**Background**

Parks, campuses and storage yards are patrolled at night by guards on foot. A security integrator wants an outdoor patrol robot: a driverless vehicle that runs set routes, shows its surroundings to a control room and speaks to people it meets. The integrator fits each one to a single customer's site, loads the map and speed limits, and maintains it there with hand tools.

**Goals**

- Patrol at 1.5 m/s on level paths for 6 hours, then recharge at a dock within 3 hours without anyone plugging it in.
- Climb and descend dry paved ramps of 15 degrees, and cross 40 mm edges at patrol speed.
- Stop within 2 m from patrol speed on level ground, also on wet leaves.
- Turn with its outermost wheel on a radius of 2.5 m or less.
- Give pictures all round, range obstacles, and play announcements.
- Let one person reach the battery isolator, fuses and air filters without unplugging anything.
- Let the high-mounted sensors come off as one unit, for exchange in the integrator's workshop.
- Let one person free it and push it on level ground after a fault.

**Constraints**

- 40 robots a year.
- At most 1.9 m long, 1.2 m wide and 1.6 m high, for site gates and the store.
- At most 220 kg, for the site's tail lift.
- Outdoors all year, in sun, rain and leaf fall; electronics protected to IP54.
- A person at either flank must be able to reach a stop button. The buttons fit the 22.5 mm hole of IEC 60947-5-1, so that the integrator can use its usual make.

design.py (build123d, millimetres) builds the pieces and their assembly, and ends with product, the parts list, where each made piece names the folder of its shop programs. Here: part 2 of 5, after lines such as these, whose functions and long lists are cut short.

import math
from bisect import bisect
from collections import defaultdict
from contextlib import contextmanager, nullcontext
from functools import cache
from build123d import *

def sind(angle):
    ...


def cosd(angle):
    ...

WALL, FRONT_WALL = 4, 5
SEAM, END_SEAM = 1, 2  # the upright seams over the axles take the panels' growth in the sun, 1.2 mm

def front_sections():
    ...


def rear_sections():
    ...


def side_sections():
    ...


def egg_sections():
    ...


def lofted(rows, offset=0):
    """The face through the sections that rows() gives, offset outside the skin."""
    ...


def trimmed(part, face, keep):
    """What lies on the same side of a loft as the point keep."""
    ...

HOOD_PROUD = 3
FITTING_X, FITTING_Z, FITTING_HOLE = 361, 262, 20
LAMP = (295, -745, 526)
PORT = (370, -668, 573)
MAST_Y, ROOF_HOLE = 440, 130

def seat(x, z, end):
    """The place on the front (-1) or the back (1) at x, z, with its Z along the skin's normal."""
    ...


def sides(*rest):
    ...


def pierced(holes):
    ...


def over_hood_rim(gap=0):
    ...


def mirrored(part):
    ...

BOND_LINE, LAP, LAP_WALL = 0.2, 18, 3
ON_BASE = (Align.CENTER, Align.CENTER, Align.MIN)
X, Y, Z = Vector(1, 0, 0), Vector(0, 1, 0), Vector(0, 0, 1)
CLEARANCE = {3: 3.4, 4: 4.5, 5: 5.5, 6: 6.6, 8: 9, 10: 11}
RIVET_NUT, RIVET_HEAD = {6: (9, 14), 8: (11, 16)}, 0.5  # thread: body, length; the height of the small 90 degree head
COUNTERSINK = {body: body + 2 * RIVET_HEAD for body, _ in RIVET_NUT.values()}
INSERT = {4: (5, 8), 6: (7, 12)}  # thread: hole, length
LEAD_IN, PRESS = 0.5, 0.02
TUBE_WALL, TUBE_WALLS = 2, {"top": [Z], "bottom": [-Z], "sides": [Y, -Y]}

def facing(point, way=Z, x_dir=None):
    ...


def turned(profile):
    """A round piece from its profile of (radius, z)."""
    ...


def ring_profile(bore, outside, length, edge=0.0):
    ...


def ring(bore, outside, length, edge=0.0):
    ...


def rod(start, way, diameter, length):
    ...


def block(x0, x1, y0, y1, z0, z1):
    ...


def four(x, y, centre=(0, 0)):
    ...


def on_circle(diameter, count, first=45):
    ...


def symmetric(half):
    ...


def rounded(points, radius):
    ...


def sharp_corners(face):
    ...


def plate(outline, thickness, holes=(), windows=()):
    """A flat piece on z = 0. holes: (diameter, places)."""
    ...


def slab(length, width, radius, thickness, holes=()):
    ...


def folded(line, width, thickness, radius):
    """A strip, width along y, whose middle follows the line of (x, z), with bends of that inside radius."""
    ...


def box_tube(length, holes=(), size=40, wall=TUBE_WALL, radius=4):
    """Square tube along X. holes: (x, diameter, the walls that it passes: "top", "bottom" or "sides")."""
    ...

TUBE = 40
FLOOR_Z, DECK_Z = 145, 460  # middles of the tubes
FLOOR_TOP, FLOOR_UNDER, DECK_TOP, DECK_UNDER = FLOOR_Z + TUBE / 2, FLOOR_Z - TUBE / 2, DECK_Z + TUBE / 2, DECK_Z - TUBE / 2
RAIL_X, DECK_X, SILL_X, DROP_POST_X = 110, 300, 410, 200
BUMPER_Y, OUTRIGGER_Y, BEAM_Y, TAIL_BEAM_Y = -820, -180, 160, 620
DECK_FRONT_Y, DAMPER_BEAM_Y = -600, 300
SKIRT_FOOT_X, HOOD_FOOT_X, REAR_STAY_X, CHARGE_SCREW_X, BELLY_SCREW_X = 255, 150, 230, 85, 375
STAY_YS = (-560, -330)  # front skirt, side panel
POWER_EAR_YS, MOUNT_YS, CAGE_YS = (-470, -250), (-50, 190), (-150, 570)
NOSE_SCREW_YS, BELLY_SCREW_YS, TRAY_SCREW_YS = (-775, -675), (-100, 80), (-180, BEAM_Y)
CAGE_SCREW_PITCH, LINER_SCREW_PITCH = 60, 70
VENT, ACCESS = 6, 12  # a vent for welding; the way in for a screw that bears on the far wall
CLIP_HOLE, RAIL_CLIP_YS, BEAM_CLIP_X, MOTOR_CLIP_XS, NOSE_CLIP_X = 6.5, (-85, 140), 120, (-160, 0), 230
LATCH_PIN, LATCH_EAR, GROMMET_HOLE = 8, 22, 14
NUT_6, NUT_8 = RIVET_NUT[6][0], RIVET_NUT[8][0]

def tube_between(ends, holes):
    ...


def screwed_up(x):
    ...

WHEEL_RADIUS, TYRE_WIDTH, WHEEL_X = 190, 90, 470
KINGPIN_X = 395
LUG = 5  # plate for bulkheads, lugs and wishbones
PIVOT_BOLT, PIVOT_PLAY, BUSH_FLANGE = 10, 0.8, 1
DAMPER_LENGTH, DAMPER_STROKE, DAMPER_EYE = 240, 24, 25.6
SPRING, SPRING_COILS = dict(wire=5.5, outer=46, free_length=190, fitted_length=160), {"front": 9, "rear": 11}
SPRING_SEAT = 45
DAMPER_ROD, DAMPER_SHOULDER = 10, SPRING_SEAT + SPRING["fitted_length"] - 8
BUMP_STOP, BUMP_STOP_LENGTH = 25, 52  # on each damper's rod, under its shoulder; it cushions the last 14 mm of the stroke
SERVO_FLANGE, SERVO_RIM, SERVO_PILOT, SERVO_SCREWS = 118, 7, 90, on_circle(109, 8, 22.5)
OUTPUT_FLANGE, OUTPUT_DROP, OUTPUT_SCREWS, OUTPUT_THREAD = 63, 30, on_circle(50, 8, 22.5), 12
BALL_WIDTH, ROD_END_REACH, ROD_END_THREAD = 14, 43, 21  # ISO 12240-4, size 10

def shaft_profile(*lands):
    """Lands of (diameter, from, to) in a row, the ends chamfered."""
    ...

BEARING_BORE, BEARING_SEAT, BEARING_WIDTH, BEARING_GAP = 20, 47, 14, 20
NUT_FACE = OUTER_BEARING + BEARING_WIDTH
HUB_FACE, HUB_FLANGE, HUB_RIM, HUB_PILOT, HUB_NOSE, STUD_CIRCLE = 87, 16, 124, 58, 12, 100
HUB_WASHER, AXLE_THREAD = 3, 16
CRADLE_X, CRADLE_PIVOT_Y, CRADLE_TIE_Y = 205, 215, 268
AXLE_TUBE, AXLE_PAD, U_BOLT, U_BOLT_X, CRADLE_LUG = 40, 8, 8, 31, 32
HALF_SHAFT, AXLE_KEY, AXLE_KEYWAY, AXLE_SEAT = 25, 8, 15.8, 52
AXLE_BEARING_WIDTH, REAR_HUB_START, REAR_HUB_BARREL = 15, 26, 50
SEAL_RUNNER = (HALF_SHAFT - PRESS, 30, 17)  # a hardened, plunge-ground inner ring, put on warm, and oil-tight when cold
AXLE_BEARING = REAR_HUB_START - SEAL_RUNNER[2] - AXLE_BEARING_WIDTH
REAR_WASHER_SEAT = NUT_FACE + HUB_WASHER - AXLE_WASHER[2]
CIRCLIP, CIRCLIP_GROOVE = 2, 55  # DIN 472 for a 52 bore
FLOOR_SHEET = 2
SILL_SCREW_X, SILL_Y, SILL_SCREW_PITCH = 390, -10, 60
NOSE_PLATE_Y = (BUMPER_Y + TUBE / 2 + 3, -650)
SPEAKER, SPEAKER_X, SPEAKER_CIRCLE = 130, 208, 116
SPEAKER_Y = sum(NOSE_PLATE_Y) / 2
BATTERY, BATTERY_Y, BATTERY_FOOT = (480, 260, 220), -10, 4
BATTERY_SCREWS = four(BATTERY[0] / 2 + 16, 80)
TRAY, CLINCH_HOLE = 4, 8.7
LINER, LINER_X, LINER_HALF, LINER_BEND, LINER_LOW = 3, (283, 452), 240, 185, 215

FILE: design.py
def make_nose_plate():
    screws = [(k * SPEAKER_X + x, SPEAKER_Y + y) for k in (-1, 1) for x, y in on_circle(SPEAKER_CIRCLE, 4)]
    slots = [Pos(k * SPEAKER_X, SPEAKER_Y + y) * SlotOverall(2 * math.sqrt(48 ** 2 - y ** 2), 7) for k in (-1, 1) for y in range(-36, 37, 12)]
    return plate(Pos(0, SPEAKER_Y) * RectangleRounded(2 * SPEAKER_X + SPEAKER + 14, NOSE_PLATE_Y[1] - NOSE_PLATE_Y[0], 12), FLOOR_SHEET, [(CLEARANCE[6], [p for y in NOSE_SCREW_YS for p in sides(RAIL_X, y)]), (CLEARANCE[4], screws)], slots)


def make_battery_tray():
    """Flat, so that the battery slides out to either side."""
    span = TRAY_SCREW_YS[1] - TRAY_SCREW_YS[0]
    return slab(BATTERY[0] + 64, span + 32, 12, TRAY, [(CLEARANCE[6], four(RAIL_X, span / 2)), (CLINCH_HOLE, BATTERY_SCREWS)])


def make_arch_liner():
    """The origin lies on its crown, under the deck rail; Y points outboard."""
    with BuildPart() as liner:
        add(Pos(0, sum(LINER_X) / 2 - DECK_X) * folded(symmetric([(LINER_HALF, LINER_LOW - DECK_UNDER), (LINER_HALF, -LINER / 2)]), LINER_X[1] - LINER_X[0], LINER, LINER_BEND))
        with Locations(sides(LINER_SCREW_PITCH / 2, 0)):
            Hole(CLEARANCE[6] / 2, 20)
    return liner.part


# ---------------------------------------------------------------- cage and mast of aluminium
CAGE, CAGE_WALL, CAGE_CORNER, CAGE_BEND = 25, 2, 3, 75
CAGE_PLATE = 6
CAGE_KNEE_Z, CAGE_TOP_Y, CAGE_Z = 760, 215, 900
CAGE_LINE = [(CAGE_YS[0], DECK_TOP + CAGE_PLATE), (CAGE_YS[0], CAGE_KNEE_Z), (CAGE_TOP_Y, CAGE_Z), (CAGE_YS[1], CAGE_Z), (CAGE_YS[1], DECK_TOP + CAGE_PLATE)]
CAGE_BAR_YS, CAGE_EAR_Z, SHELL_STAY_X, TAIL_STAY_X, CAGE_CLIP_X = (370, 482), 690, 365, 235, 170
MAST, MAST_WALL, MAST_HOLE = 60, 3, 50
MAST_FOOT_Z = CAGE_Z + CAGE / 2 + CAGE_PLATE
ROOF_PLATE, ROOF_PLATE_TOP, ROOF_SCREW_CIRCLE = 8, 1062, 100
ROOF_PLATE_HALF, ROOF_PLATE_Y, HOOD_SOCKET_Y = 68, (150, 502), 185
GNSS_Y, ANTENNA_XS, ANTENNA_Y = 270, (-175, -100, 100, 175), 420
HEAD_Y, HEAD_Z, HEAD_PLATE = 470, 1218, 4
SPIGOT_FLANGE, SPIGOT_RIM, SPIGOT_LENGTH, SPIGOT_BORE, SPIGOT_CIRCLE = 10, 78, 45, 36, 64
SPIGOT_COLLAR, SPIGOT_COLLAR_HEIGHT = 42, 12  # it centres the head plate, and stands above any water on it
SPIGOT_END, SOCKET_THREAD, SOCKET_PITCH_FINE, SOCKET_WALL = SPIGOT_FLANGE + SPIGOT_LENGTH, 20, 1.5, 12  # M20 x 1.5 for the head's socket
MAST_TOP = HEAD_Z - HEAD_PLATE - SPIGOT_FLANGE
MAST_SCREW_Z = 1192
CAGE_BAR = (2 * DECK_X - CAGE, [(x, CLIP_HOLE, "bottom") for x in (-CAGE_CLIP_X, CAGE_CLIP_X)], CAGE, CAGE_WALL, CAGE_CORNER)
CAGE_EAR = (*tube_between((DECK_X + CAGE / 2, SHELL_STAY_X + 16), [(SHELL_STAY_X, NUT_6, "top")]), CAGE, CAGE_WALL, CAGE_CORNER)
CAGE_TAB = (*tube_between((TAIL_STAY_X - 16, DECK_X - CAGE / 2), [(TAIL_STAY_X, GROMMET_HOLE, "top")]), CAGE, CAGE_WALL, CAGE_CORNER)


def make_cage_hoop():
    with BuildPart() as hoop:
        with BuildLine(Plane.YZ) as path:
            FilletPolyline(*CAGE_LINE, radius=CAGE_BEND)
        with BuildSketch(Plane((0, *CAGE_LINE[0]))):
            RectangleRounded(CAGE, CAGE, CAGE_CORNER)
            RectangleRounded(CAGE - 2 * CAGE_WALL, CAGE - 2 * CAGE_WALL, CAGE_CORNER - CAGE_WALL, mode=Mode.SUBTRACT)
        sweep(path=path.wire())
    return hoop.part


def make_cage_bar():
    return box_tube(*CAGE_BAR)


def make_cage_ear():
    return box_tube(*CAGE_EAR)


def make_cage_tab():
    return box_tube(*CAGE_TAB)


def make_cage_foot():
    return slab(TUBE, CAGE_SCREW_PITCH + 28, 6, CAGE_PLATE, [(CLEARANCE[8], [(0, -CAGE_SCREW_PITCH / 2), (0, CAGE_SCREW_PITCH / 2)]), (VENT + 2, [(0, 0)])])


def make_mast_plate():
    """The origin lies on the mast's axis."""
    y0, y1 = CAGE_BAR_YS[0] - 6 - MAST_Y, CAGE_BAR_YS[1] + 6 - MAST_Y
    return plate(Pos(0, (y0 + y1) / 2) * RectangleRounded(2 * ANTENNA_XS[-1] + 50, y1 - y0, 10), CAGE_PLATE, [(MAST_HOLE, [(0, 0)]), (8, [(x, ANTENNA_Y - MAST_Y) for x in ANTENNA_XS]), (CLEARANCE[4], screws_on("mast", MAST_Y))])


def make_mast():
    with BuildPart() as mast:
        add(ring(MAST - 2 * MAST_WALL, MAST, MAST_TOP - MAST_FOOT_Z))
        add(rod((0, 0, MAST_SCREW_Z - MAST_FOOT_Z), -Y, CLEARANCE[6], MAST), mode=Mode.SUBTRACT)
    return mast.part


def make_roof_plate():
    holes = [(MAST + 0.4, [(0, 0)]), (6, on_circle(ROOF_SCREW_CIRCLE, 4)), (8, [(0, GNSS_Y - MAST_Y)]), (CLEARANCE[4], screws_on("roof", MAST_Y))]
    return plate(rounded(symmetric([(ROOF_PLATE_HALF, ROOF_PLATE_Y[0] - MAST_Y), (45, GNSS_Y - MAST_Y), (ROOF_PLATE_HALF, -50), (ROOF_PLATE_HALF, ROOF_PLATE_Y[1] - MAST_Y)]), 12), ROOF_PLATE, holes)


# ---------------------------------------------------------------- the hood's hinges, frame and latches
# Two goosenecks swing round the shell's lap on a hinge under the roof, and two bars between them hold the hood's upper end down on its seal.
HINGE_Y, HINGE_Z, HINGE_PIN, HINGE_BORE = 250, 1062, 10, 12
HOOD_HINGE = Pos(0, HINGE_Y, HINGE_Z)
HOOD_ARM, HOOD_ARM_WIDTH, GOOSENECK, KNEE_ANGLE = 8, 40, 184, 234
HOOD_ARM_X = DECK_X - CAGE / 2 - HOOD_ARM  # its inner face
HINGE_PLAY, HINGE_POST = 0.5, (15, 30, HINGE_Z + 15 - CAGE_Z - CAGE / 2)
HINGE_POST_X, HINGE_SHOULDER = HOOD_ARM_X + HOOD_ARM + BUSH_FLANGE + HINGE_PLAY, round(HOOD_ARM + BUSH_FLANGE + 2 * HINGE_PLAY)
HOOD_BARS, HOOD_BAR_TILT = {"rear": (HINGE_Y - GOOSENECK, HINGE_Z), "front": (-320, 918)}, {"rear": 0, "front": 28}  # y, z; each faces the hood
HOOD_BLOCK_X, HOOD_BLOCK, HOOD_SCREW_PITCH = 140, 160, 110
HOOD_SCREW_XS = [k * HOOD_BLOCK_X + i * HOOD_SCREW_PITCH / 2 for k in (-1, 1) for i in (-1, 1)]
HOOD_BAR = (2 * HOOD_ARM_X, [hole for x in HOOD_SCREW_XS for hole in screwed_up(x)], CAGE, CAGE_WALL, CAGE_CORNER)
# Two gas springs, 8/18 with 250 of stroke, lift the hood once its latches are freed (67 N m against its 52), and hold it right open (78 against 44).
GAS_FOOT, GAS_HEAD, GAS_PIN, GAS_EAR = (46, 890), (HOOD_BARS["front"][0], 885), 8, 24  # y, z
GAS_LENGTH, GAS_STROKE, GAS_FORCE = 600, 250, 150
GAS_FITTED, GAS_HOLE = math.dist(GAS_FOOT, GAS_HEAD), GAS_PIN + 0.1
CLEVIS, CLEVIS_REACH = 16, 32  # DIN 71752 G 8x16
HOOP_SLOPE = math.degrees(math.atan2(CAGE_Z - CAGE_KNEE_Z, CAGE_TOP_Y - CAGE_YS[0]))
GAS_LUG = (GAS_FOOT[1] - CAGE_KNEE_Z) * cosd(HOOP_SLOPE) - (GAS_FOOT[0] - CAGE_YS[0]) * sind(HOOP_SLOPE) + 6  # from its pin to just past the hoop's middle
# The latches' seats lie in a plane through the hinge, so that the pins come straight in.
LATCH_SLOPE, LATCH_REACH, LATCH_BRACKET = 32, 993, 36
LATCH_SEAT = HOOD_HINGE * Rot(LATCH_SLOPE, 0, 0) * Pos(0, -LATCH_REACH)
LATCH_COLLAR, LATCH_STROKE, LATCH_HOLE = 4, 3, 14


def from_hinge(y, z):
    return Vector(y - HINGE_Y, z - HINGE_Z)


def arm_clips():
    """Where the hood's leads are clipped to an arm, from the hinge forward, with Y along the leads."""
    rear, front = (from_hinge(*at) for at in HOOD_BARS.values())
    along = math.degrees(math.atan2(front.Y - rear.Y, front.X - rear.X))
    return [Rot(0, 0, KNEE_ANGLE) * Location((GOOSENECK / 3, 0), -90), Rot(0, 0, KNEE_ANGLE - 12) * Location((GOOSENECK, 0), 180), *(Location(rear + (front - rear) * share, along - 90) for share in (0.2, 0.8))]


def make_hood_arm():
    """The origin lies on the hinge; X points back and Y up."""
    knee, rear, front, ear = Vector(cosd(KNEE_ANGLE), sind(KNEE_ANGLE)) * GOOSENECK, *(from_hinge(*at) for at in (*HOOD_BARS.values(), GAS_HEAD))
    with BuildSketch() as outline:
        SlotArc(CenterArc((0, 0), GOOSENECK, 180, KNEE_ANGLE - 180, mode=Mode.PRIVATE), HOOD_ARM_WIDTH)
        for start, end, width in ((Vector(), knee, HOOD_ARM_WIDTH), (rear, front, HOOD_ARM_WIDTH), (front, ear, GAS_EAR)):
            SlotCenterPoint((start + end) / 2, end, width)
        fillet(sharp_corners(outline.face()), 6)
    return plate(outline.sketch, HOOD_ARM, [(HINGE_BORE, [(0, 0)]), (GAS_HOLE, [ear]), (CLIP_HOLE, [place.position for place in arm_clips()])])


def make_hood_bar():
    return box_tube(*HOOD_BAR)


def make_hinge_post():
    """It stands on a hoop of the cage; the origin lies on the hinge, in its inner face."""
    thickness, width, height = HINGE_POST
    with BuildPart() as post:
        with Locations((thickness / 2, 0, CAGE_Z + CAGE / 2 - HINGE_Z)):
            Box(thickness, width, height, align=ON_BASE)
        add(rod((0, 0, 0), X, SHOULDER_SCREW[HINGE_PIN][0], thickness), mode=Mode.SUBTRACT)
    return post.part


def make_gas_spring_lug():
    with BuildSketch() as outline:
        with Locations((0, -GAS_LUG / 2)):
            Rectangle(GAS_EAR, GAS_LUG)
        Circle(GAS_EAR / 2)
    return plate(outline.sketch, HOOD_ARM, [(GAS_HOLE, [(0, 0)])])


def make_latch_bracket():
    """The origin lies on the latch's seat, with X up the slope; its leg is welded to the front of the hood beam."""
    foot = (LATCH_SEAT.inverse() * Pos(0, DECK_FRONT_Y - (TUBE + LUG) / 2, DECK_UNDER + 8)).position
    knee = foot.Y + (-LUG / 2 - foot.Z) * math.tan(math.radians(LATCH_SLOPE))
    with BuildPart() as bracket:
        add(folded([(LATCH_EAR + 9, -LUG / 2), (knee, -LUG / 2), (foot.Y, foot.Z)], LATCH_BRACKET, LUG, LUG))
        add([rod((x, 0, 0), -Z, diameter, LUG) for x, diameter in ((-LATCH_EAR, CLEARANCE[6]), (0, LATCH_HOLE), (LATCH_EAR, CLEARANCE[6]))], mode=Mode.SUBTRACT)
    return bracket.part


# ---------------------------------------------------------------- neck and head
HEAD_WALL, HEAD_DRAFT = 3, 3  # draft for the forming tool
HEAD_PLAN = [(78, 121), (172, 89), (259, 55)]
HUMP_FOOT, HUMP_TOP = [(70, 109), (147, 82), (174, 47)], [(58, 74), (96, 62), (110, 38)]
WING_HEIGHT, HUMP_HEIGHT, HEAD_CORNER, HEAD_EDGE = 64, 120, 26, 6
HEAD_SLOT = dict(centres=80, y=-118, saw=50, height=3, z=72)
BROW, BROW_FROM = (104, 43, 2), 15.5  # the plate over the slot; along the hump's slope
MEMBRANE = (122, 14, 0.5)  # behind the slot
EYE, EYE_HOLE, EYE_LENGTH, EYE_X, EYE_Z = 22, 22.25, 42, 168, 33
EYE_BACK, EYE_SCREWS = 7, sides(8, -20)  # from the cover's rim
BEZEL, DRAIN_COVER, DRAIN_X = (EYE + 4.6, 48, 3), (66, 80, 7), 200
HEAD_BLOCK, HEAD_BLOCK_X, HEAD_BLOCK_REACH = (30, 14), 122, 11
LIDAR, LIDAR_HEIGHT, LIDAR_DOWEL_X = 103, 72, 44.5  # the 1/4-20 seat of a 16-channel lidar
LIDAR_OUTLET, LIDAR_LEAD_Y = (0, LIDAR / 2 + 12, 12.7), 86  # its fixed lead leaves the base radially, and bends down through a notch
LIDAR_NOTCH, COWL_SIDE, COWL_WALL, COWL_BEND = (14, LIDAR_LEAD_Y + 6), 4, 2, 26
LIDAR_HOLE = LIDAR + 1.5
STANDOFF, STANDOFFS, LIDAR_SEAT = 110, four(63, 30), 3
LIDAR_SEAL = (LIDAR - 0.6, 124, 6)  # foam, squeezed to 4 between seat and cover
NECK_ROWS = [(1060, 296, 572, 96), (1130, 318, 558, 88), (HEAD_Z - HEAD_PLATE, 350, 540, 78)]  # z, front y, back y, half width
NECK_SCREW_YS = (366, 524)
MICROPHONE_SCREW = (14, -88)


def quartered(quarter):
    return symmetric([(x, -y) for x, y in quarter] + quarter[::-1])


def head_body(inset, below=0):
    """The cover's outside, or with an inset its inside; below: how far it goes on under its rim."""
    with BuildPart() as body:
        with BuildSketch(Plane.XY.offset(-below)):
            add(rounded(quartered(HEAD_PLAN), HEAD_CORNER))
            offset(amount=below * sind(HEAD_DRAFT) - inset)
        extrude(amount=WING_HEIGHT + below - inset, taper=HEAD_DRAFT)
        fillet(body.edges().group_by(Axis.Z)[-1], HEAD_EDGE - inset)
        with BuildPart() as hump:
            loft([Pos(0, 0, z - inset) * rounded(quartered([(x - inset / 3, y - inset / 2) for x, y in plan]), HEAD_CORNER - inset / 2) for plan, z in ((HUMP_FOOT, WING_HEIGHT - 2), (HUMP_TOP, HUMP_HEIGHT))], ruled=True)
            fillet(hump.edges().group_by(Axis.Z)[-1], 2 * HEAD_EDGE - inset)
    return body.part


def on_head_wall(x, i, k):
    """The place on the cover's rim at x, toward the side i and the end k, with Y outward."""
    (x0, y0), (x1, y1) = HEAD_PLAN[:2]
    slope = (y1 - y0) / (x1 - x0)
    return Location((i * x, k * (y0 + slope * (x - x0))), math.degrees(math.atan2(k, -i * slope)) - 90)


def eye_stands():
    """Where the six cameras look over the cover's rim, with Y outward."""
    return [place for i in (1, -1) for place in (on_head_wall(EYE_X, i, -1), on_head_wall(EYE_X, i, 1), Location((i * HEAD_PLAN[-1][0], 0), -90 * i))]


def eyes():
    """The seats of their windows, Z outward."""
    return [place * Rot(HEAD_DRAFT - 90, 0, 0) * Pos(0, -EYE_Z) for place in eye_stands()]


def eye_screws():
    return [tuple((place * Pos(at)).position)[:2] for place in eye_stands() for at in EYE_SCREWS]


def on_hump(inset):
    """At the foot of the hump's front facet, outside or inside, with Y up the slope."""
    foot, top = (Vector(0, inset / 2 - plan[0][1], z - inset) for plan, z in ((HUMP_FOOT, WING_HEIGHT - 2), (HUMP_TOP, HUMP_HEIGHT)))
    return facing(foot, X.cross(top - foot), X)


def head_blocks():
    return [on_head_wall(HEAD_BLOCK_X, i, k) * Pos(0, -HEAD_WALL - HEAD_BLOCK_REACH) for i, k in four(1, 1)]


def head_screws():
    return [(place.position.X, place.position.Y) for place in head_blocks()]


def make_head_cover():
    with BuildPart() as cover:
        add(head_body(0))
        add(head_body(HEAD_WALL, below=5), mode=Mode.SUBTRACT)
        split(bisect_by=Plane.XY.offset(SEAM / 2))
        add([rod((0, 0, WING_HEIGHT + 20), Z, LIDAR_HOLE, 60), *pierced([(place, EYE_HOLE) for place in eyes()])], mode=Mode.SUBTRACT)
        with BuildSketch(Plane.XY.offset(HEAD_SLOT["z"])):
            with Locations((0, HEAD_SLOT["y"])):
                SlotCenterToCenter(HEAD_SLOT["centres"], HEAD_SLOT["saw"])
        extrude(amount=HEAD_SLOT["height"], mode=Mode.SUBTRACT)
        with BuildSketch(Plane.XY.offset(HUMP_HEIGHT)):
            SlotCenterPoint((0, LIDAR_NOTCH[1] / 2), (0, LIDAR_NOTCH[0] / 2), LIDAR_NOTCH[0])
        extrude(amount=WING_HEIGHT - HUMP_HEIGHT, mode=Mode.SUBTRACT)
    return cover.part


def make_lidar_cowl():
    """Bonded over the notch, under the lidar's lowest beam."""
    (width, end), top = LIDAR_NOTCH, STANDOFF + LIDAR_SEAT + LIDAR_BASE
    with BuildPart() as cowl:
        for side, wall, mode in ((COWL_SIDE, COWL_WALL, Mode.ADD), (0, 0, Mode.SUBTRACT)):
            with BuildSketch(Plane.YZ) as profile:
                Polygon((0, WING_HEIGHT), (end + wall, WING_HEIGHT), (end + wall, top + wall), (0, top + wall), align=None)
                fillet(profile.vertices().group_by(Axis.Y)[-1].sort_by(Axis.X)[-1], COWL_BEND + wall)
            extrude(amount=width / 2 + side, both=True, mode=mode)
        add([Pos(0, 0, BOND_LINE) * head_body(0), rod((0, 0, 0), Z, LIDAR_HOLE, 2 * top)], mode=Mode.SUBTRACT)
    return cowl.part


def make_brow_plate():
    return slab(*BROW[:2], 3, BROW[2])


def make_camera_bezel():
    bore, outside, height = BEZEL
    return turned([(bore / 2, 0), (outside / 2, 0), (outside / 2, height - 1), (outside / 2 - 1, height), (bore / 2 + 4, height), (bore / 2, 1.2)])


def make_drain_cover():
    """Under a wing, over the plate's drain; it is open toward the neck."""
    length, width, height = DRAIN_COVER
    with BuildPart() as cover:
        add(Pos(0, 0, -height) * slab(length, width, 10, height))
        chamfer(cover.edges().group_by(Axis.Z)[0], 2)
        add(block(-length, DRAIN * 2, -DRAIN * 2, DRAIN * 2, 3 - height, 0), mode=Mode.SUBTRACT)
    return cover.part


def make_head_block():
    """Bonded inside the cover's rim; it takes the insert for one screw."""
    (width, height), face = HEAD_BLOCK, HEAD_BLOCK_REACH - 0.05
    with BuildPart() as piece:
        with BuildSketch(Plane.YZ):
            Polygon((-8, 0), (face, 0), (face - height * sind(HEAD_DRAFT), height), (-8, height), align=None)
        extrude(amount=width / 2, both=True)
        Hole(INSERT[4][0] / 2)
    return piece.part


def make_head_plate():
    mast = MAST_Y - HEAD_Y
    holes = [(SPIGOT_COLLAR + 0.3, [(0, mast)]), (CLEARANCE[5], [(x, y + mast) for x, y in on_circle(SPIGOT_CIRCLE, 4, 0)] + STANDOFFS), (DRAIN, sides(DRAIN_X, 0)),
             (CLEARANCE[4], head_screws() + screws_on("head", HEAD_Y) + [(0, y - HEAD_Y) for y in NECK_SCREW_YS]), (CLEARANCE[3], sides(*MICROPHONE_SCREW) + eye_screws())]
    return plate(rounded(quartered([(x - 1, y - 1) for x, y in HEAD_PLAN]), HEAD_CORNER), HEAD_PLATE, holes)


def make_lidar_seat():
    return slab(146, 128, 30, LIDAR_SEAT, [(CLEARANCE[6], [(0, 0)]), (4, sides(LIDAR_DOWEL_X, 0)), (CLEARANCE[5], STANDOFFS)])


def spigot_profile():
    r, bore, collar, floor = MAST / 2 - MAST_WALL - 0.15, SPIGOT_BORE / 2, SPIGOT_COLLAR / 2, SPIGOT_END - SOCKET_WALL
    return [(bore, -SPIGOT_COLLAR_HEIGHT), (collar - LEAD_IN, -SPIGOT_COLLAR_HEIGHT), (collar, LEAD_IN - SPIGOT_COLLAR_HEIGHT), (collar, 0), (SPIGOT_RIM / 2, 0), (SPIGOT_RIM / 2, SPIGOT_FLANGE),
            (r, SPIGOT_FLANGE), (r, SPIGOT_END - 2), (r - 1, SPIGOT_END), (SOCKET_THREAD / 2, SPIGOT_END), (SOCKET_THREAD / 2, floor), (bore, floor)]


SPIGOT_SCREW_Z = HEAD_Z - HEAD_PLATE - MAST_SCREW_Z


def make_head_spigot():
    """It hangs from the head plate with its Z down."""
    with BuildPart() as spigot:
        add(turned(spigot_profile()))
        add([rod((x, y, 0), Z, 5, SPIGOT_FLANGE) for x, y in on_circle(SPIGOT_CIRCLE, 4, 0)] + [rod((0, 0, SPIGOT_SCREW_Z), Y, 6, MAST)], mode=Mode.SUBTRACT)
    return spigot.part


def neck_body(inset):
    outlines = [Pos(0, 0, z) * rounded(symmetric([(half * 0.62 - inset * 0.8, front + inset), (half - inset, front + 95), (half - inset, back - inset)]), 38 - inset) for z, front, back, half in NECK_ROWS]
    with BuildPart() as body:
        loft(outlines)
    return body.part


def make_neck():
    top = NECK_ROWS[-1][0]
    with BuildPart() as neck:
        add(neck_body(0))
        add(neck_body(HEAD_WALL), mode=Mode.SUBTRACT)
        for y, way in zip(NECK_SCREW_YS, (-1, 1)):
            with Locations((0, y + way * 4, top - 6)):
                Box(16, 22, 12)
            add(rod((0, y, top), -Z, INSERT[4][0], 12), mode=Mode.SUBTRACT)
        add(rod((0, MAST_Y, MAST_SCREW_Z), -Y, 12, 150), mode=Mode.SUBTRACT)
        add(trimmed(neck.part, Pos(0, 0, 0.6) * lofted(egg_sections), (0, NECK_SCREW_YS[0] - 8, top - 6)), mode=Mode.REPLACE)
    return neck.part


# ---------------------------------------------------------------- printed pieces that are bonded to the panels
STAY_WIDTH, STAY_HEEL, STAY_BOSS, ROOF_FLANGE = 40, 20, 16, 8
STAY_HOLE = 8  # under a large washer: 1 each way, to set the seams and for the panel to grow
STUD, STUD_COLLAR, STUD_GROMMET_LIP = 8, 3, 2
STUD_STAND = STUD_COLLAR + STUD_GROMMET_LIP  # from a tube's wall to the stay that stands on a stud in it
UPSTAND_Z, DRAIN = 1148, 6
LAMP_SIZE, LAMP_DEPTH, PORT_SIZE, PORT_DEPTH, PORT_FLAT, POD_WALL = 86, 22, 64, 9, 30, 4
POD_FLARE, POD_BACK = 6, -604
FITTING, FITTING_HEIGHT = 84, 5


def to_panel(piece, at, way, loft, keep, blunt):
    """Cut off at the panel's inside, where a jig holds it while it is bonded."""
    with BuildPart() as fitted:
        add(trimmed(piece, Pos(-Vector(at) - way * BOND_LINE) * loft, keep))
        if blunt:
            split(bisect_by=Plane(way * (round(fitted.part.bounding_box().max.dot(way)) - blunt), z_dir=-way))
    return fitted.part


def stay(at, way, loft, reach, height, insert=False, width=STAY_WIDTH, screws=(0,), blunt=0):
    """A bracket from its screw at `at` out along way to a panel."""
    base = STAY_BOSS if insert else STAY_HEEL
    with BuildPart() as piece:
        with BuildSketch(Plane((0, 0, 0), x_dir=way, z_dir=way.cross(Z))):
            Polygon((-15, 0), (reach + 40, 0), (reach + 40, height), (max(reach - 55, 22), height), (14, base), (-15, base), align=None)
        extrude(amount=width / 2, both=True)
        add([rod(way.cross(Z) * offset, Z, INSERT[6][0] if insert else STAY_HOLE, base) for offset in screws], mode=Mode.SUBTRACT)
    return to_panel(piece.part, at, way, loft, way * -10 + Z, blunt)


def strut(at, way, loft, reach, height, blunt=0):
    """A stay with an insert in its end at `at`, for a stud that lies along way."""
    half = STAY_HEEL / 2
    with BuildPart() as piece:
        with BuildSketch(Plane((0, 0, 0), x_dir=way, z_dir=way.cross(Z))):
            Polygon((0, -half), (reach + 40, -half), (reach + 40, height - half), (max(reach - 55, 22), height - half), (0, half), align=None)
        extrude(amount=STAY_WIDTH / 2, both=True)
        add(rod((0, 0, 0), way, INSERT[6][0], STAY_BOSS), mode=Mode.SUBTRACT)
    return to_panel(piece.part, at, way, loft, way * 20, blunt)


FRONT_FOOT_AT, REAR_FOOT_AT = (SKIRT_FOOT_X, BUMPER_Y, FLOOR_TOP), (SKIRT_FOOT_X, TAIL_BEAM_Y, FLOOR_TOP)
FRONT_STAY_AT, DOOR_STAY_AT = ((DECK_X, y, DECK_TOP) for y in STAY_YS)
WING_STAY_AT, REAR_STAY_AT = (DECK_X + TUBE / 2 + STUD_STAND, DAMPER_BEAM_Y, DECK_Z), (REAR_STAY_X, TAIL_BEAM_Y + TUBE / 2 + STUD_STAND, DECK_Z)
TAIL_STAY_AT, SILL_AT = (TAIL_STAY_X, CAGE_YS[1], CAGE_EAR_Z + CAGE / 2 + STUD_STAND), (SILL_SCREW_X, SILL_Y, FLOOR_UNDER)
SHELL_STAY_AT, HOOD_FOOT_AT = (SHELL_STAY_X, CAGE_YS[0], CAGE_EAR_Z + CAGE / 2), LATCH_SEAT * Pos(HOOD_FOOT_X)
HOOD_FOOT = (22, 70, 260)  # across its sole and its top, and its height before it is cut to the hood


def hood_inside():
    return lofted(egg_sections, HOOD_PROUD - WALL)


@cache
def make_right_front_foot():
    return stay(FRONT_FOOT_AT, -Y, lofted(front_sections, -FRONT_WALL), 70, 60, insert=True)


@cache
def make_right_front_stay():
    return stay(FRONT_STAY_AT, X, lofted(front_sections, -FRONT_WALL), 160, 50, blunt=12)


@cache
def make_right_door_stay():
    return stay(DOOR_STAY_AT, X, lofted(side_sections, -WALL), 165, 50, blunt=12)


@cache
def make_right_wing_stay():
    return strut(WING_STAY_AT, X, lofted(side_sections, -WALL), 175, 50, blunt=3)


@cache
def make_right_sill():
    return stay(SILL_AT, X, lofted(side_sections, -WALL), 85, 40, insert=True, width=SILL_SCREW_PITCH + 36, screws=(-SILL_SCREW_PITCH / 2, SILL_SCREW_PITCH / 2), blunt=10)


@cache
def make_right_rear_foot():
    return stay(REAR_FOOT_AT, Y, lofted(rear_sections, -WALL), 150, 60, insert=True)


@cache
def make_right_rear_stay():
    return strut(REAR_STAY_AT, Y, lofted(rear_sections, -WALL), 60, 50)


@cache
def make_right_shell_stay():
    return stay(SHELL_STAY_AT, X, lofted(egg_sections, -WALL), 75, 50)


@cache
def make_right_tail_stay():
    return stay(TAIL_STAY_AT, Y, lofted(egg_sections, -WALL), 120, 50, insert=True, blunt=3)

@cache
def make_right_hood_foot():
    """Its sole carries a latch pin, and lands on the latch's bracket."""
    with BuildPart() as foot:
        with BuildSketch(Plane.YZ):
            Polygon(*symmetric([(HOOD_FOOT[0] / 2, 0), (HOOD_FOOT[1] / 2, HOOD_FOOT[2])]), align=None)
        extrude(amount=LATCH_BRACKET / 2, both=True)
        add(rod((0, 0, 0), Z, INSERT[6][0], STAY_BOSS), mode=Mode.SUBTRACT)
    return up_to_hood(foot.part, HOOD_FOOT_AT)


def hood_bar_at(end):
    return Pos(0, *HOOD_BARS[end]) * Rot(HOOD_BAR_TILT[end], 0, 0)


def hood_block_at(end, k):
    return hood_bar_at(end) * Pos(k * HOOD_BLOCK_X, 0, CAGE / 2)


def up_to_hood(piece, place):
    """Cut off at the hood's inside, to which it is bonded."""
    with BuildPart() as fitted:
        add(trimmed(piece, Pos(0, 0, -BOND_LINE) * place.inverse() * hood_inside(), (0, 5, 1)))
    return fitted.part


def hood_block(end, overhang):
    """It is screwed to a bar of the hood's frame, and reaches back toward the seal."""
    half, height = CAGE / 2, 90
    with BuildPart() as piece:
        with BuildSketch(Plane.YZ):
            Polygon((-half, 0), (half, 0), (half + overhang, overhang), (half + overhang, height), (-half, height), align=None)
        extrude(amount=HOOD_BLOCK / 2, both=True)
        add([rod((x, 0, 0), Z, INSERT[6][0], STAY_BOSS) for x in (-HOOD_SCREW_PITCH / 2, HOOD_SCREW_PITCH / 2)], mode=Mode.SUBTRACT)
    return up_to_hood(piece.part, hood_block_at(end, 1))


@cache
def make_right_rear_hood_block():
    return hood_block("rear", 28)


@cache
def make_right_front_hood_block():
    return hood_block("front", 10)


def make_left_front_foot():
    return mirrored(make_right_front_foot())


def make_left_front_stay():
    return mirrored(make_right_front_stay())


def make_left_door_stay():
    return mirrored(make_right_door_stay())


def make_left_wing_stay():
    return mirrored(make_right_wing_stay())


def make_left_sill():
    return mirrored(make_right_sill())


def make_left_rear_foot():
    return mirrored(make_right_rear_foot())


def make_left_rear_stay():
    return mirrored(make_right_rear_stay())


def make_left_shell_stay():
    return mirrored(make_right_shell_stay())


def make_left_tail_stay():
    return mirrored(make_right_tail_stay())


def make_left_hood_foot():
    return mirrored(make_right_hood_foot())


def make_left_rear_hood_block():
    return mirrored(make_right_rear_hood_block())


def make_left_front_hood_block():
    return mirrored(make_right_front_hood_block())


def make_roof_block():
    """Its upstand rises through the roof inside the neck, and turns the run-off aside; what drips in drains at the back."""
    outside, inside = ROOF_HOLE / 2 - 0.5, ROOF_HOLE / 2 - 4.5
    with BuildPart() as piece:
        add(turned([(MAST / 2 + 2, 0), (ROOF_HOLE / 2 + 16, 0), (ROOF_HOLE / 2 + 16, 100), (inside, 100), (inside, ROOF_FLANGE), (MAST / 2 + 2, ROOF_FLANGE)]))
        add(trimmed(piece.part, Pos(0, -MAST_Y, -ROOF_PLATE_TOP - BOND_LINE) * lofted(egg_sections, -WALL), (ROOF_HOLE / 2, 0, 1)), mode=Mode.REPLACE)
        add(ring(2 * inside, 2 * outside, UPSTAND_Z - ROOF_PLATE_TOP))
        with Locations(on_circle(ROOF_SCREW_CIRCLE, 4)):
            Hole(CLEARANCE[6] / 2)
        add(block(-DRAIN, DRAIN, 0, ROOF_HOLE, ROOF_FLANGE - 2, ROOF_FLANGE + DRAIN - 2), mode=Mode.SUBTRACT)
    return piece.part


def teardrop(a, big, b, small):
    """Two circles and their tangents."""
    way, lean = math.degrees(math.atan2(b[1] - a[1], b[0] - a[0])), math.degrees(math.acos((big - small) / math.dist(a, b)))
    on = lambda centre, r, angle: (centre[0] + r * cosd(way + angle), centre[1] + r * sind(way + angle))
    with BuildSketch() as outline:
        with BuildLine():
            ThreePointArc(on(a, big, lean), on(a, big, 180), on(a, big, -lean))
            ThreePointArc(on(b, small, -lean), on(b, small, 0), on(b, small, lean))
            for angle in (lean, -lean):
                Line(on(a, big, angle), on(b, small, angle))
        make_face()
    return outline.sketch


@cache
def make_right_lamp_pod():
    """A teardrop round a lamp and the camera port beside it; it hangs on the hood's lip and keeps clear of the skirt."""
    lamp, port, step_back = LAMP_SIZE / 2 + POD_WALL, PORT_SIZE / 2 + POD_WALL, PORT[1] - LAMP[1]
    room = block(LAMP[0] - 70, PORT[0] + 60, LAMP[1] - 20, POD_BACK + 10, LAMP[2] - 70, PORT[2] + 55)
    inside = (LAMP[0] - 30, PORT[1] + 30, 0)
    with BuildPart() as pod:
        add(facing(LAMP, Y) * turned([(0, 0), (lamp - 1.5, 0), (lamp, 1.5), (lamp + POD_FLARE, step_back + 1), (0, step_back + 1)]))
        with BuildSketch(Plane.XZ.offset(-PORT[1])):
            add(teardrop((LAMP[0], LAMP[2]), lamp + POD_FLARE + 0.5, (PORT[0], PORT[2]), port))
        extrude(amount=PORT[1] - POD_BACK)
        for at, r, depth in ((LAMP, LAMP_SIZE / 2, LAMP_DEPTH), (PORT, PORT_SIZE / 2, PORT_DEPTH)):
            add(facing(at, Y) * turned([(0, 0), (r + 0.2, 0), (r + 0.2, depth), (r - 3, depth), (r - 3, 200), (0, 200)]), mode=Mode.SUBTRACT)
        add(Pos(PORT) * block(-12, 12, 0, PORT_DEPTH, PORT_FLAT + 0.2, PORT_SIZE / 2 + 1))  # the flat that levels the camera
        add(trimmed(room & over_hood_rim(SEAM / 2), Pos(0, -BOND_LINE, 0) * lofted(egg_sections, HOOD_PROUD), Vector(inside) + Z * (PORT[2] + 40)), mode=Mode.SUBTRACT)
        add(trimmed(room - over_hood_rim(SEAM / 2), Pos(0, -2.5, 0) * lofted(front_sections), Vector(inside) + Z * LAMP[2]), mode=Mode.SUBTRACT)
    return pod.part


def make_left_lamp_pod():
    return mirrored(make_right_lamp_pod())


@cache
def make_right_corner_fitting():
    """A ringed cap, with its origin on the skin."""
    r, h = FITTING / 2, FITTING_HEIGHT
    with BuildPart() as fitting:
        add(turned([(0, -14), (r, -14), (r, h - 2), (r - 2, h), (r - 5, h), (r - 8, 2), (0, 2)]))
        add(trimmed(fitting.part, Pos(0, 0, BOND_LINE) * seat(FITTING_X, FITTING_Z, -1).inverse() * lofted(front_sections), (0, 0, 1)), mode=Mode.REPLACE)
        add(rod((0, 0, 1), -Z, FITTING_HOLE - 0.4, 9))
    return fitting.part


def make_left_corner_fitting():
    return mirrored(make_right_corner_fitting())


# ---------------------------------------------------------------- standard parts
HEADS = {"ISO4762": {4: 7, 5: 8.5, 6: 10, 8: 13, 10: 16, 12: 18}, "ISO7380": {3: 5.7, 4: 7.6, 5: 9.5, 6: 10.5}}
FLATS = {4: 7, 6: 10, 8: 13, 10: 16, 12: 18, 16: 24}
LOCK_NUT = {4: (3.2, 5), 6: (5.2, 7), 8: (6.8, 9.2), 10: (8.4, 11.4), 12: (10.8, 14.4), 16: (14.8, 19.6)}
WASHER = {6: (6.4, 18, 1.6), 10: (10.5, 20, 2), 12: (13, 24, 2.5)}
QUARTER_INCH, LIDAR_SCREW, LIDAR_THREAD = 6.35, 9.5, 7.1


@cache
def screw(standard, d, length, head=None):
    r, tip = (head or HEADS[standard][d]) / 2, [(0, -length), (d / 2 - 0.1 * d, -length), (d / 2, -length + 0.1 * d)]
    top = {"ISO4762": [(d / 2, 0), (r, 0), (r, 0.9 * d), (r - 0.1 * d, d)], "ISO7380": [(d / 2, 0), (r, 0), (r, 0.08 * d), (0.8 * r, 0.3 * d), (0.42 * r, 0.55 * d)]}[standard]
    with BuildPart() as piece:
        add(turned([*tip, *top, (0, top[-1][1])]))
        with BuildSketch(Plane.XY.offset(top[-1][1])):
            RegularPolygon(0.4 * d if standard == "ISO4762" else 0.31 * d, 6, major_radius=False)
        extrude(amount=-0.4 * d, mode=Mode.SUBTRACT)
    return piece.part


SHOULDER_SCREW = {8: (6, 11, 13, 5.5), 10: (8, 13, 16, 7)}  # ISO 7379, by the shoulder: thread, its length, head, its height


def shoulder_screw(d, length):
    size, beyond, head, height = SHOULDER_SCREW[d]
    r, end = d / 2 - 0.02, -length - beyond
    with BuildPart() as piece:
        add(turned([(0, end), (0.4 * size, end), (size / 2, end + 0.1 * size), (size / 2, -length), (r, -length), (r, 0), (head / 2, 0), (head / 2, height - 0.5), (head / 2 - 0.5, height), (0, height)]))
        with BuildSketch(Plane.XY.offset(height)):
            RegularPolygon(d / 4, 6, major_radius=False)
        extrude(amount=-0.6 * height, mode=Mode.SUBTRACT)
    return piece.part


def hexagon(d, flats, height, crown=()):
    with BuildPart() as nut:
        with BuildSketch():
            RegularPolygon(flats / 2, 6, major_radius=False)
            Circle(d / 2, mode=Mode.SUBTRACT)
        extrude(amount=height)
        if crown:
            add(turned(crown))
    return nut.part


def lock_nut(d):
    (low, high), flats = LOCK_NUT[d], FLATS[d]
    return hexagon(d, flats, low, [(d / 2, low), (0.47 * flats, low), (0.4 * flats, high), (d / 2, high)])


def make_dome_nut():
    return hexagon(10, 16, 8, [(5, 8), (7.6, 8), *((7.6 * cosd(a), 12.4 + 7.6 * sind(a)) for a in (0, 22, 45, 68)), (0, 20), (0, 14), (5, 12.4)])


def sunk(bore, outside, length):
    return turned([(r, z - length) for r, z in ring_profile(bore, outside, length)])


def bearing_ring(number, outer):
    bore, race, outside, width = {6204: (BEARING_BORE, 28.6, BEARING_SEAT, BEARING_WIDTH), 6205: (HALF_SHAFT, 33.6, AXLE_SEAT, AXLE_BEARING_WIDTH)}[number]
    return ring(race + 0.6, outside, width, 0.3) if outer else ring(bore, race, width)


def pin(d, length):
    return turned([(0, 0), (0.42 * d, 0), (d / 2, 0.08 * d), (d / 2, length - 0.08 * d), (0.42 * d, length), (0, length)])


def rivet_nut(d):
    body, length = RIVET_NUT[d]
    return turned([(d / 2, -length), (body / 2, -length), (body / 2, -RIVET_HEAD), (COUNTERSINK[body] / 2, 0), (d / 2, 0)])


def insert(d):
    return sunk(d, *INSERT[d])


def make_clinch_nut():
    r = CLINCH_HOLE / 2
    return turned([(3, -0.9), (r, -0.9), (r, 0), (5.5, 0), (5.5, 4), (3, 4)])


def make_circlip():
    with BuildPart() as piece:
        add(ring(AXLE_SEAT - 6, CIRCLIP_GROOVE, CIRCLIP))
        add(block(0, 30, -6, 6, 0, CIRCLIP), mode=Mode.SUBTRACT)
    return piece.part


def make_shaft_seal():
    """Its open side, at z = 0, faces the oil; the lip is drawn into its runner."""
    r, big = SEAL_RUNNER[1] / 2, AXLE_SEAT / 2 + 0.1
    return turned([(r - 0.3, 1.5), (r + 1, 0), (r + 3, 0), (r + 3, 5), (big - 2, 5), (big - 2, 0), (big, 0), (big, 7), (r + 1, 7), (r + 1, 3)])


def grommet(bore, hole, wall):
    """In a plate whose upper face is z = 0."""
    r, lip = hole / 2, hole / 2 + 1.5
    return turned([(bore / 2, 2), (bore / 2, -wall - 2), (lip, -wall - 2), (lip, -wall), (r, -wall), (r, 0), (lip, 0), (lip, 2)])


def make_loom_grommet():
    """Each lead is laid in through a slit from the rim, with its plug on; the shelf's hole presses the slits shut, and they aren't drawn."""
    with BuildPart() as entry:
        add(grommet(0, SHELF_HOLE, SHELF))
        with Locations(ENTRY_HOLES):
            Hole(ENTRY_LEAD / 2)
    return entry.part


CLIP_FOOT, LOOM_CLIP, CABLE_CLIP, ARM_CLIP = 4, 52, 20, 12


def clip(bore, wall=TUBE_WALL):
    """Its split, barbed foot snaps into a wall at z = 0, and the leads run along Y."""
    r, behind_wall, tip = CLIP_HOLE / 2 - 0.05, -wall - 0.1, -wall - 5
    with BuildPart() as piece:
        add(turned([(0, tip), (r - 1, tip), (r + 0.5, behind_wall), (r, behind_wall), (r, 0), (7, 0), (7, 1.5), (3, CLIP_FOOT - 0.5), (0, CLIP_FOOT - 0.5)]))
        add(block(-1.5, 1.5, -5, 5, tip, 0), mode=Mode.SUBTRACT)
        add(facing((0, -3.5, CLIP_FOOT + bore / 2), Y) * ring(bore, bore + 3, 7))
    return piece.part


def flanged_bush(shaft, outside, flange, length=12):
    """Its flange lies over z = 0, and its body goes down."""
    return turned([(shaft / 2 + 0.04, -length), (outside / 2 - LEAD_IN, -length), (outside / 2, LEAD_IN - length), (outside / 2, 0), (flange / 2, 0), (flange / 2, BUSH_FLANGE), (shaft / 2 + 0.04, BUSH_FLANGE)])


def key(width, height, length):
    with BuildPart() as piece:
        with BuildSketch(Plane.YZ):
            SlotOverall(length, width, rotation=90)
        extrude(amount=height)
    return piece.part


def thread(d, start, end, male=False, pitch=None):
    return {"male": male, "d": d, "pitch": pitch or {3: 0.5, 4: 0.7, 5: 0.8, 6: 1, 8: 1.25, 10: 1.5, 12: 1.75, 16: 2}[d], "from": list(start), "to": list(end)}


# ---------------------------------------------------------------- wheels, dampers and rod ends
RIM_RADIUS, WHEEL_DISC, SPOKES = 127, 12, 10  # a 10 inch rim with a 90/70-10 tyre; along Z from the kingpin
WHEEL_MIDDLE = WHEEL_X - KINGPIN_X


def make_wheel():
    r, z, outer = RIM_RADIUS, WHEEL_MIDDLE, HUB_FACE + WHEEL_DISC
    with BuildPart() as wheel:
        add(turned([(r + 7, z - 38), (r + 7, z - 33), (r, z - 33), (r, z + 33), (r + 7, z + 33), (r + 7, z + 38), (r - 4, z + 38), (r - 11, z + 24), (r - 11, z + 8), (r - 5, z), (r - 5, z - 38)]))
        add(turned([(HUB_PILOT / 2 + 0.1, HUB_FACE), (63, HUB_FACE), (63, outer - 2), (61, outer), (HUB_PILOT / 2 + 0.1, outer)]))
        with BuildSketch(Plane.XY.offset(HUB_FACE)):
            with PolarLocations(0, SPOKES, 9):
                Polygon((60, -7), (r - 9, -4), (r - 9, 4), (60, 7), align=None)
        extrude(amount=WHEEL_DISC - 2)
        with Locations(on_circle(STUD_CIRCLE, 4)):
            Hole(CLEARANCE[10] / 2, 200)
    return wheel.part


def make_tyre():
    r, big, half = RIM_RADIUS, WHEEL_RADIUS, TYRE_WIDTH / 2
    with BuildPart() as tyre:
        for skin_in, mode in ((0, Mode.ADD), (6, Mode.SUBTRACT)):
            with BuildSketch(Plane.XZ) as shape:
                with Locations((0, WHEEL_MIDDLE)):
                    Polygon(*[(x, k * (z - skin_in)) for k in (-1, 1) for x, z in [(r - skin_in, 33), (r + 7.2, 33), (r + 7.2, 38), (r + 22, half), (big - skin_in, half)][::-k]], align=None)
                fillet(shape.vertices().group_by(Axis.X)[-1], 26 - skin_in)
            revolve(axis=Axis.Z, mode=mode)
        add([Pos(0, 0, WHEEL_MIDDLE + z - 2) * ring(2 * big - 7, 2 * big + 2, 4) for z in (-21, -8, 8, 21)], mode=Mode.SUBTRACT)
    return tyre.part


def make_hub_cap():
    r = BEARING_SEAT / 2 + 0.4
    return turned([(r - 3, -8), (r - 1, -8), (r, -6), (r, 0), (r + 2.5, 0), (r + 2.5, 3), (r - 3, 13), (r - 12, 16), (0, 16), (0, 13.5), (r - 12, 13.5), (r - 5, 11), (r - 3, 0)])


PISTON_Z = 83


def damper_eye(z):
    return facing((0, 0, z), Y) * turned([(r, k * y) for k in (-1, 1) for r, y in [(4.05, DAMPER_EYE / 2), (6.5, DAMPER_EYE / 2), (6.5, 9.5), (10.5, 9.5)][::-k]])


def make_damper_body():
    low, high = PISTON_Z - 5 - DAMPER_STROKE, PISTON_Z + 5 + DAMPER_STROKE
    with BuildPart() as body:
        add([damper_eye(0), turned([(0, 8), (9, 8), (9, 22), (15, 28), (15, 135), (5.05, 135), (5.05, high), (12, high), (12, low), (0, low)])])
    return body.part


def make_damper_rod():
    top = SPRING_SEAT + SPRING["fitted_length"]
    with BuildPart() as piston:
        add([damper_eye(DAMPER_LENGTH), turned([(0, PISTON_Z - 5), (11.9, PISTON_Z - 5), (11.9, PISTON_Z + 5), (DAMPER_ROD / 2, PISTON_Z + 5), (DAMPER_ROD / 2, DAMPER_SHOULDER), (15.5, DAMPER_SHOULDER), (15.5, top), (25, top), (25, top + 5), (9, top + 10), (9, DAMPER_LENGTH - 8), (0, DAMPER_LENGTH - 8)])])
    return piston.part


def make_bump_stop():
    return ring(DAMPER_ROD, BUMP_STOP, BUMP_STOP_LENGTH)


def make_spring_collar():
    return sunk(30, 50, 8)


GAS_TUBE, GAS_ROD, GAS_PISTON, GAS_GUIDE = 18, 8, 6, 20
GAS_MOUTH = CLEVIS_REACH + GAS_STROKE + GAS_PISTON + GAS_GUIDE + 8  # from the cylinder's eye


def clevis():
    """Its pin lies along Y, and its shank along Z."""
    with BuildPart() as fork:
        add([block(-CLEVIS / 2, CLEVIS / 2, 0.1 - CLEVIS / 2, CLEVIS / 2 - 0.1, -10, CLEVIS + 4), rod((0, 0, CLEVIS), Z, 14, CLEVIS_REACH - CLEVIS)])
        chamfer(fork.edges().group_by(Axis.Z)[0].filter_by(Axis.Y), 4)
        add([block(-CLEVIS, CLEVIS, -HOOD_ARM / 2 - 0.15, HOOD_ARM / 2 + 0.15, -10, CLEVIS), rod((0, -CLEVIS, 0), Y, GAS_PIN + 0.02, 2 * CLEVIS)], mode=Mode.SUBTRACT)
    return fork.part


def make_gas_spring_cylinder():
    r, bore, top = GAS_TUBE / 2, GAS_TUBE / 2 - 1, GAS_MOUTH - GAS_GUIDE
    floor = top - GAS_STROKE - GAS_PISTON
    with BuildPart() as cylinder:
        add([clevis(), turned([(0, CLEVIS_REACH), (r - 1, CLEVIS_REACH), (r, CLEVIS_REACH + 1), (r, GAS_MOUTH), (GAS_ROD / 2 + 0.05, GAS_MOUTH), (GAS_ROD / 2 + 0.05, top), (bore, top), (bore, floor), (0, floor)])])
    return cylinder.part


def make_gas_spring_rod():
    r, piston, under = GAS_ROD / 2, GAS_TUBE / 2 - 1.05, GAS_LENGTH - GAS_MOUTH + GAS_GUIDE
    with BuildPart() as piston_rod:
        add([clevis(), turned([(0, CLEVIS_REACH), (r, CLEVIS_REACH), (r, under), (piston, under), (piston, under + GAS_PISTON), (0, under + GAS_PISTON)])])
    return piston_rod.part


ROD_BALL = 19


def make_rod_end():
    with BuildPart() as end:
        Cylinder(14, 10.5)
        add([rod((11, 0, 0), X, 10.4, 12), rod((19, 0, 0), X, 15, ROD_END_REACH - 19)])
        Sphere(ROD_BALL / 2 + 0.03, mode=Mode.SUBTRACT)
        add(rod((ROD_END_REACH, 0, 0), -X, 10, ROD_END_THREAD), mode=Mode.SUBTRACT)
    return end.part


def make_rod_ball():
    with BuildPart() as ball:
        Sphere(ROD_BALL / 2)
        Box(30, 30, BALL_WIDTH, mode=Mode.INTERSECT)
        Hole(5.05)
    return ball.part


# ---------------------------------------------------------------- transaxle, about the rear axle with X across; its gears are drawn at their pitch circles
COUNTER_Z, MOTOR_Z, GEAR_STAGE = 65, 117, 5.5
CASE_HALF, MOTOR_SIZE, MOTOR_END, BRAKE_END = 46, 120, 196, 242
AXLE_SHOULDER = KINGPIN_X + AXLE_BEARING
AXLE_KEY_X, AXLE_KEY_LENGTH = KINGPIN_X + 54, 40
AXLE_THREAD_X = (KINGPIN_X + REAR_WASHER_SEAT - 1, KINGPIN_X + NUT_FACE + 25)


def along_x(x0, x1, diameter, z=0):
    return rod((x0, 0, z), X, diameter, x1 - x0)


def gear_case(wall):
    with BuildPart() as case:
        with BuildSketch(Plane.YZ):
            with BuildLine():
                Polyline((64 - wall, 0), (52 - wall, MOTOR_Z))
                RadiusArc((52 - wall, MOTOR_Z), (wall - 52, MOTOR_Z), wall - 56)
                Polyline((wall - 52, MOTOR_Z), (wall - 64, 0))
                ThreePointArc((wall - 64, 0), (0, wall - 64), (64 - wall, 0))
            make_face()
        extrude(amount=CASE_HALF - wall, both=True)
        fillet(case.edges().filter_by(Axis.X, reverse=True), 1 if wall else 5)
    return case.part


def make_transaxle_case():
    end = KINGPIN_X + REAR_HUB_START - 2
    with BuildPart() as case:
        add([gear_case(0), along_x(-end, end, AXLE_TUBE), along_x(CASE_HALF - 4, CASE_HALF + 8, MOTOR_SIZE, MOTOR_Z)])
        for way in (X, -X):
            add([facing(way * CASE_HALF, way) * turned([(0, 0), (34, 0), (30, 20), (20, 45), (0, 45)]), facing(way * AXLE_SHOULDER, way) * turned([(0, -26), (20, -26), (32, -8), (32, end - AXLE_SHOULDER), (0, end - AXLE_SHOULDER)])])
            add(Pos(way * CRADLE_X) * block(-22, 22, -16, 16, -AXLE_TUBE / 2, 0))
            add([rod(way * (CASE_HALF + 14), way, 34.5, 400), rod(way * AXLE_SHOULDER, way, AXLE_SEAT - PRESS, 40), rod(way * (AXLE_SHOULDER + AXLE_BEARING_WIDTH), way, CIRCLIP_GROOVE, CIRCLIP + 0.15)], mode=Mode.SUBTRACT)
        add([gear_case(6), along_x(-70, 70, HALF_SHAFT + 0.1), along_x(-46.1, 46.1, 36.1), along_x(-44, 44, 16.1, COUNTER_Z), along_x(-44, 70, 15.1, MOTOR_Z)], mode=Mode.SUBTRACT)
    return case.part


def make_half_shaft():
    with BuildPart() as shaft:
        add(facing((0, 0, 0), X) * turned(shaft_profile((HALF_SHAFT, 2.1, AXLE_SHOULDER - 10), (31, AXLE_SHOULDER - 10, AXLE_SHOULDER), (HALF_SHAFT, AXLE_SHOULDER, AXLE_THREAD_X[0]), (AXLE_THREAD, *AXLE_THREAD_X))))
        add(facing((AXLE_KEY_X, 0, HALF_SHAFT / 2 - 4), X, Z) * key(AXLE_KEY, 7, AXLE_KEY_LENGTH), mode=Mode.SUBTRACT)
    return shaft.part


def make_differential():
    """The final gear on the carrier of the bevel gears."""
    with BuildPart() as carrier:
        add([along_x(-22, -2, 109.6), along_x(-2, 28, 84), along_x(-46, 46, 36)])
        add([along_x(-50, -2, HALF_SHAFT + 0.1), along_x(2, 50, HALF_SHAFT + 0.1)], mode=Mode.SUBTRACT)
    return carrier.part


def make_countershaft():
    with BuildPart() as shaft:
        add([along_x(-43.8, 43.8, 16, COUNTER_Z), along_x(-22, -2, 20, COUNTER_Z), along_x(-38, -26, 87.6, COUNTER_Z)])
    return shaft.part


def make_motor_rotor():
    with BuildPart() as rotor:
        add([along_x(-43.8, BRAKE_END + 14, 15, MOTOR_Z), along_x(-38, -26, 16, MOTOR_Z), along_x(80, 170, 62, MOTOR_Z), along_x(MOTOR_END + 8, MOTOR_END + 14, 70, MOTOR_Z)])
    return rotor.part


MOTOR_PLUGS = {phase: (x, -82, MOTOR_Z) for phase, x in zip("UVW", (80, 100, 120))}
BRAKE_PLUG, BRAKE_CABLE, ENCODER_PLUG = (228, 0, MOTOR_Z + 54), (MOTOR_END - 16, 76, MOTOR_Z), (BRAKE_END + 12, -38, MOTOR_Z)
BRAKE_ARM, BRAKE_LEVER_X, RELEASE_PLUG = 4, MOTOR_END + 24, (MOTOR_END + 11, 57, MOTOR_Z + 22)


def make_motor_stator():
    with BuildPart() as stator:
        add(along_x(CASE_HALF + 8, MOTOR_END, MOTOR_SIZE - 12, MOTOR_Z))
        add([along_x(x, x + 5, MOTOR_SIZE, MOTOR_Z) for x in range(CASE_HALF + 8, MOTOR_END, 15)])
        add([block(68, 132, -72, -48, MOTOR_Z - 16, MOTOR_Z + 16), *(rod(at, Y, 16, 12) for at in MOTOR_PLUGS.values())])
        add([along_x(0, 300, 15.1, MOTOR_Z), along_x(72, 178, 63, MOTOR_Z)], mode=Mode.SUBTRACT)
    return stator.part


def make_motor_brake():
    """The release cable's sheath stands on the first arm, and its wire pulls the second, the lever."""
    with BuildPart() as brake:
        add([along_x(MOTOR_END, BRAKE_END, 92, MOTOR_Z), rod(BRAKE_PLUG, -Z, 12, 14), rod(BRAKE_CABLE, X, 9, 18), rod(BRAKE_CABLE, X, 2, 42)])
        add([block(x, x + BRAKE_ARM, 0, 85, MOTOR_Z - 7, MOTOR_Z + 7) for x in (MOTOR_END, BRAKE_LEVER_X)])
        add([along_x(0, 300, 15.4, MOTOR_Z), along_x(MOTOR_END + 7.8, MOTOR_END + 14.2, 72, MOTOR_Z)], mode=Mode.SUBTRACT)
    return brake.part


def make_release_switch():
    """It stands on the brake's first arm; the lever pushes its plunger, and forces both contacts open before the brake begins to lift."""
    x, y, back = *RELEASE_PLUG[:2], MOTOR_END + BRAKE_ARM
    with BuildPart() as switch:
        add([block(back, 2 * x - back, y - 9, y + 9, MOTOR_Z - 10, MOTOR_Z + 10), rod((x, y, MOTOR_Z), X, 5, BRAKE_LEVER_X - x - 0.2), rod(RELEASE_PLUG, -Z, 10, 14)])
    return switch.part


def make_motor_encoder():
    with BuildPart() as encoder:
        add([along_x(BRAKE_END, BRAKE_END + 24, 58, MOTOR_Z), rod(ENCODER_PLUG, Y, 12, 14)])
        add(along_x(BRAKE_END, BRAKE_END + 15, 15.4, MOTOR_Z), mode=Mode.SUBTRACT)
    return encoder.part


# ---------------------------------------------------------------- steering servo, standing on its flange
REDUCER, SERVO_MOTOR, SERVO_TOP = 88, 60, 196
SERVO_PLUGS = [(0, 42, 122), (0, 42, 158)]


def make_steering_reducer():
    r, nose = SERVO_PILOT / 2, 6 - OUTPUT_DROP
    with BuildPart() as case:
        add(turned([(0, nose), (r - 2, nose), (r - 2, -12), (r, -10), (r, 0), (SERVO_FLANGE / 2, 0), (SERVO_FLANGE / 2, SERVO_RIM), (r, SERVO_RIM), (r, 56), (0, 56)]))
        add(Pos(0, 0, 56) * slab(SERVO_MOTOR, SERVO_MOTOR, 4, REDUCER - 56))
        add([rod((0, 0, nose), Z, OUTPUT_FLANGE + 0.1, 30), rod((0, 0, 0), Z, 72, 44), rod((0, 0, 40), Z, 14.2, 50), *(rod((x, y, 0), Z, CLEARANCE[5], SERVO_RIM) for x, y in SERVO_SCREWS)], mode=Mode.SUBTRACT)
    return case.part


def make_steering_output():
    r = OUTPUT_FLANGE / 2
    with BuildPart() as carrier:
        add(turned([(0, 6 - OUTPUT_DROP), (r / 2, 6 - OUTPUT_DROP), (r / 2, -OUTPUT_DROP), (r - LEAD_IN, -OUTPUT_DROP), (r, LEAD_IN - OUTPUT_DROP), (r, 0.1), (35, 0.1), (35, 43.9), (0, 43.9)]))
        add([rod((x, y, -OUTPUT_DROP), Z, 6, OUTPUT_THREAD) for x, y in OUTPUT_SCREWS], mode=Mode.SUBTRACT)
    return carrier.part


def make_steering_stator():
    with BuildPart() as stator:
        add(Pos(0, 0, REDUCER) * slab(SERVO_MOTOR, SERVO_MOTOR, 9, SERVO_TOP - REDUCER))
        add([rod(at, -Y, 15, 14) for at in SERVO_PLUGS])
        add([rod((0, 0, REDUCER), Z, 14.1, 85), rod((0, 0, REDUCER + 14), Z, 31, 56)], mode=Mode.SUBTRACT)
    return stator.part


def make_steering_rotor():
    return turned(shaft_profile((14, 44.4, REDUCER + 14.2), (30, REDUCER + 14.2, REDUCER + 69.8), (14, REDUCER + 69.8, REDUCER + 84)))


# ---------------------------------------------------------------- lamps, sensors and buttons, with Z outward from their seats
LIDAR_BASE, LIDAR_CAP = 19, 15
SONAR_LENGTH, TAIL_LAMP_LENGTH, STOP_LENGTH, LOCK_LENGTH, STUD_LENGTH = 26, 22, 52, 45, 12
PANEL_THREAD, PANEL_THREAD_LENGTH = 22, 18  # of the locks, the key switch and the stop buttons
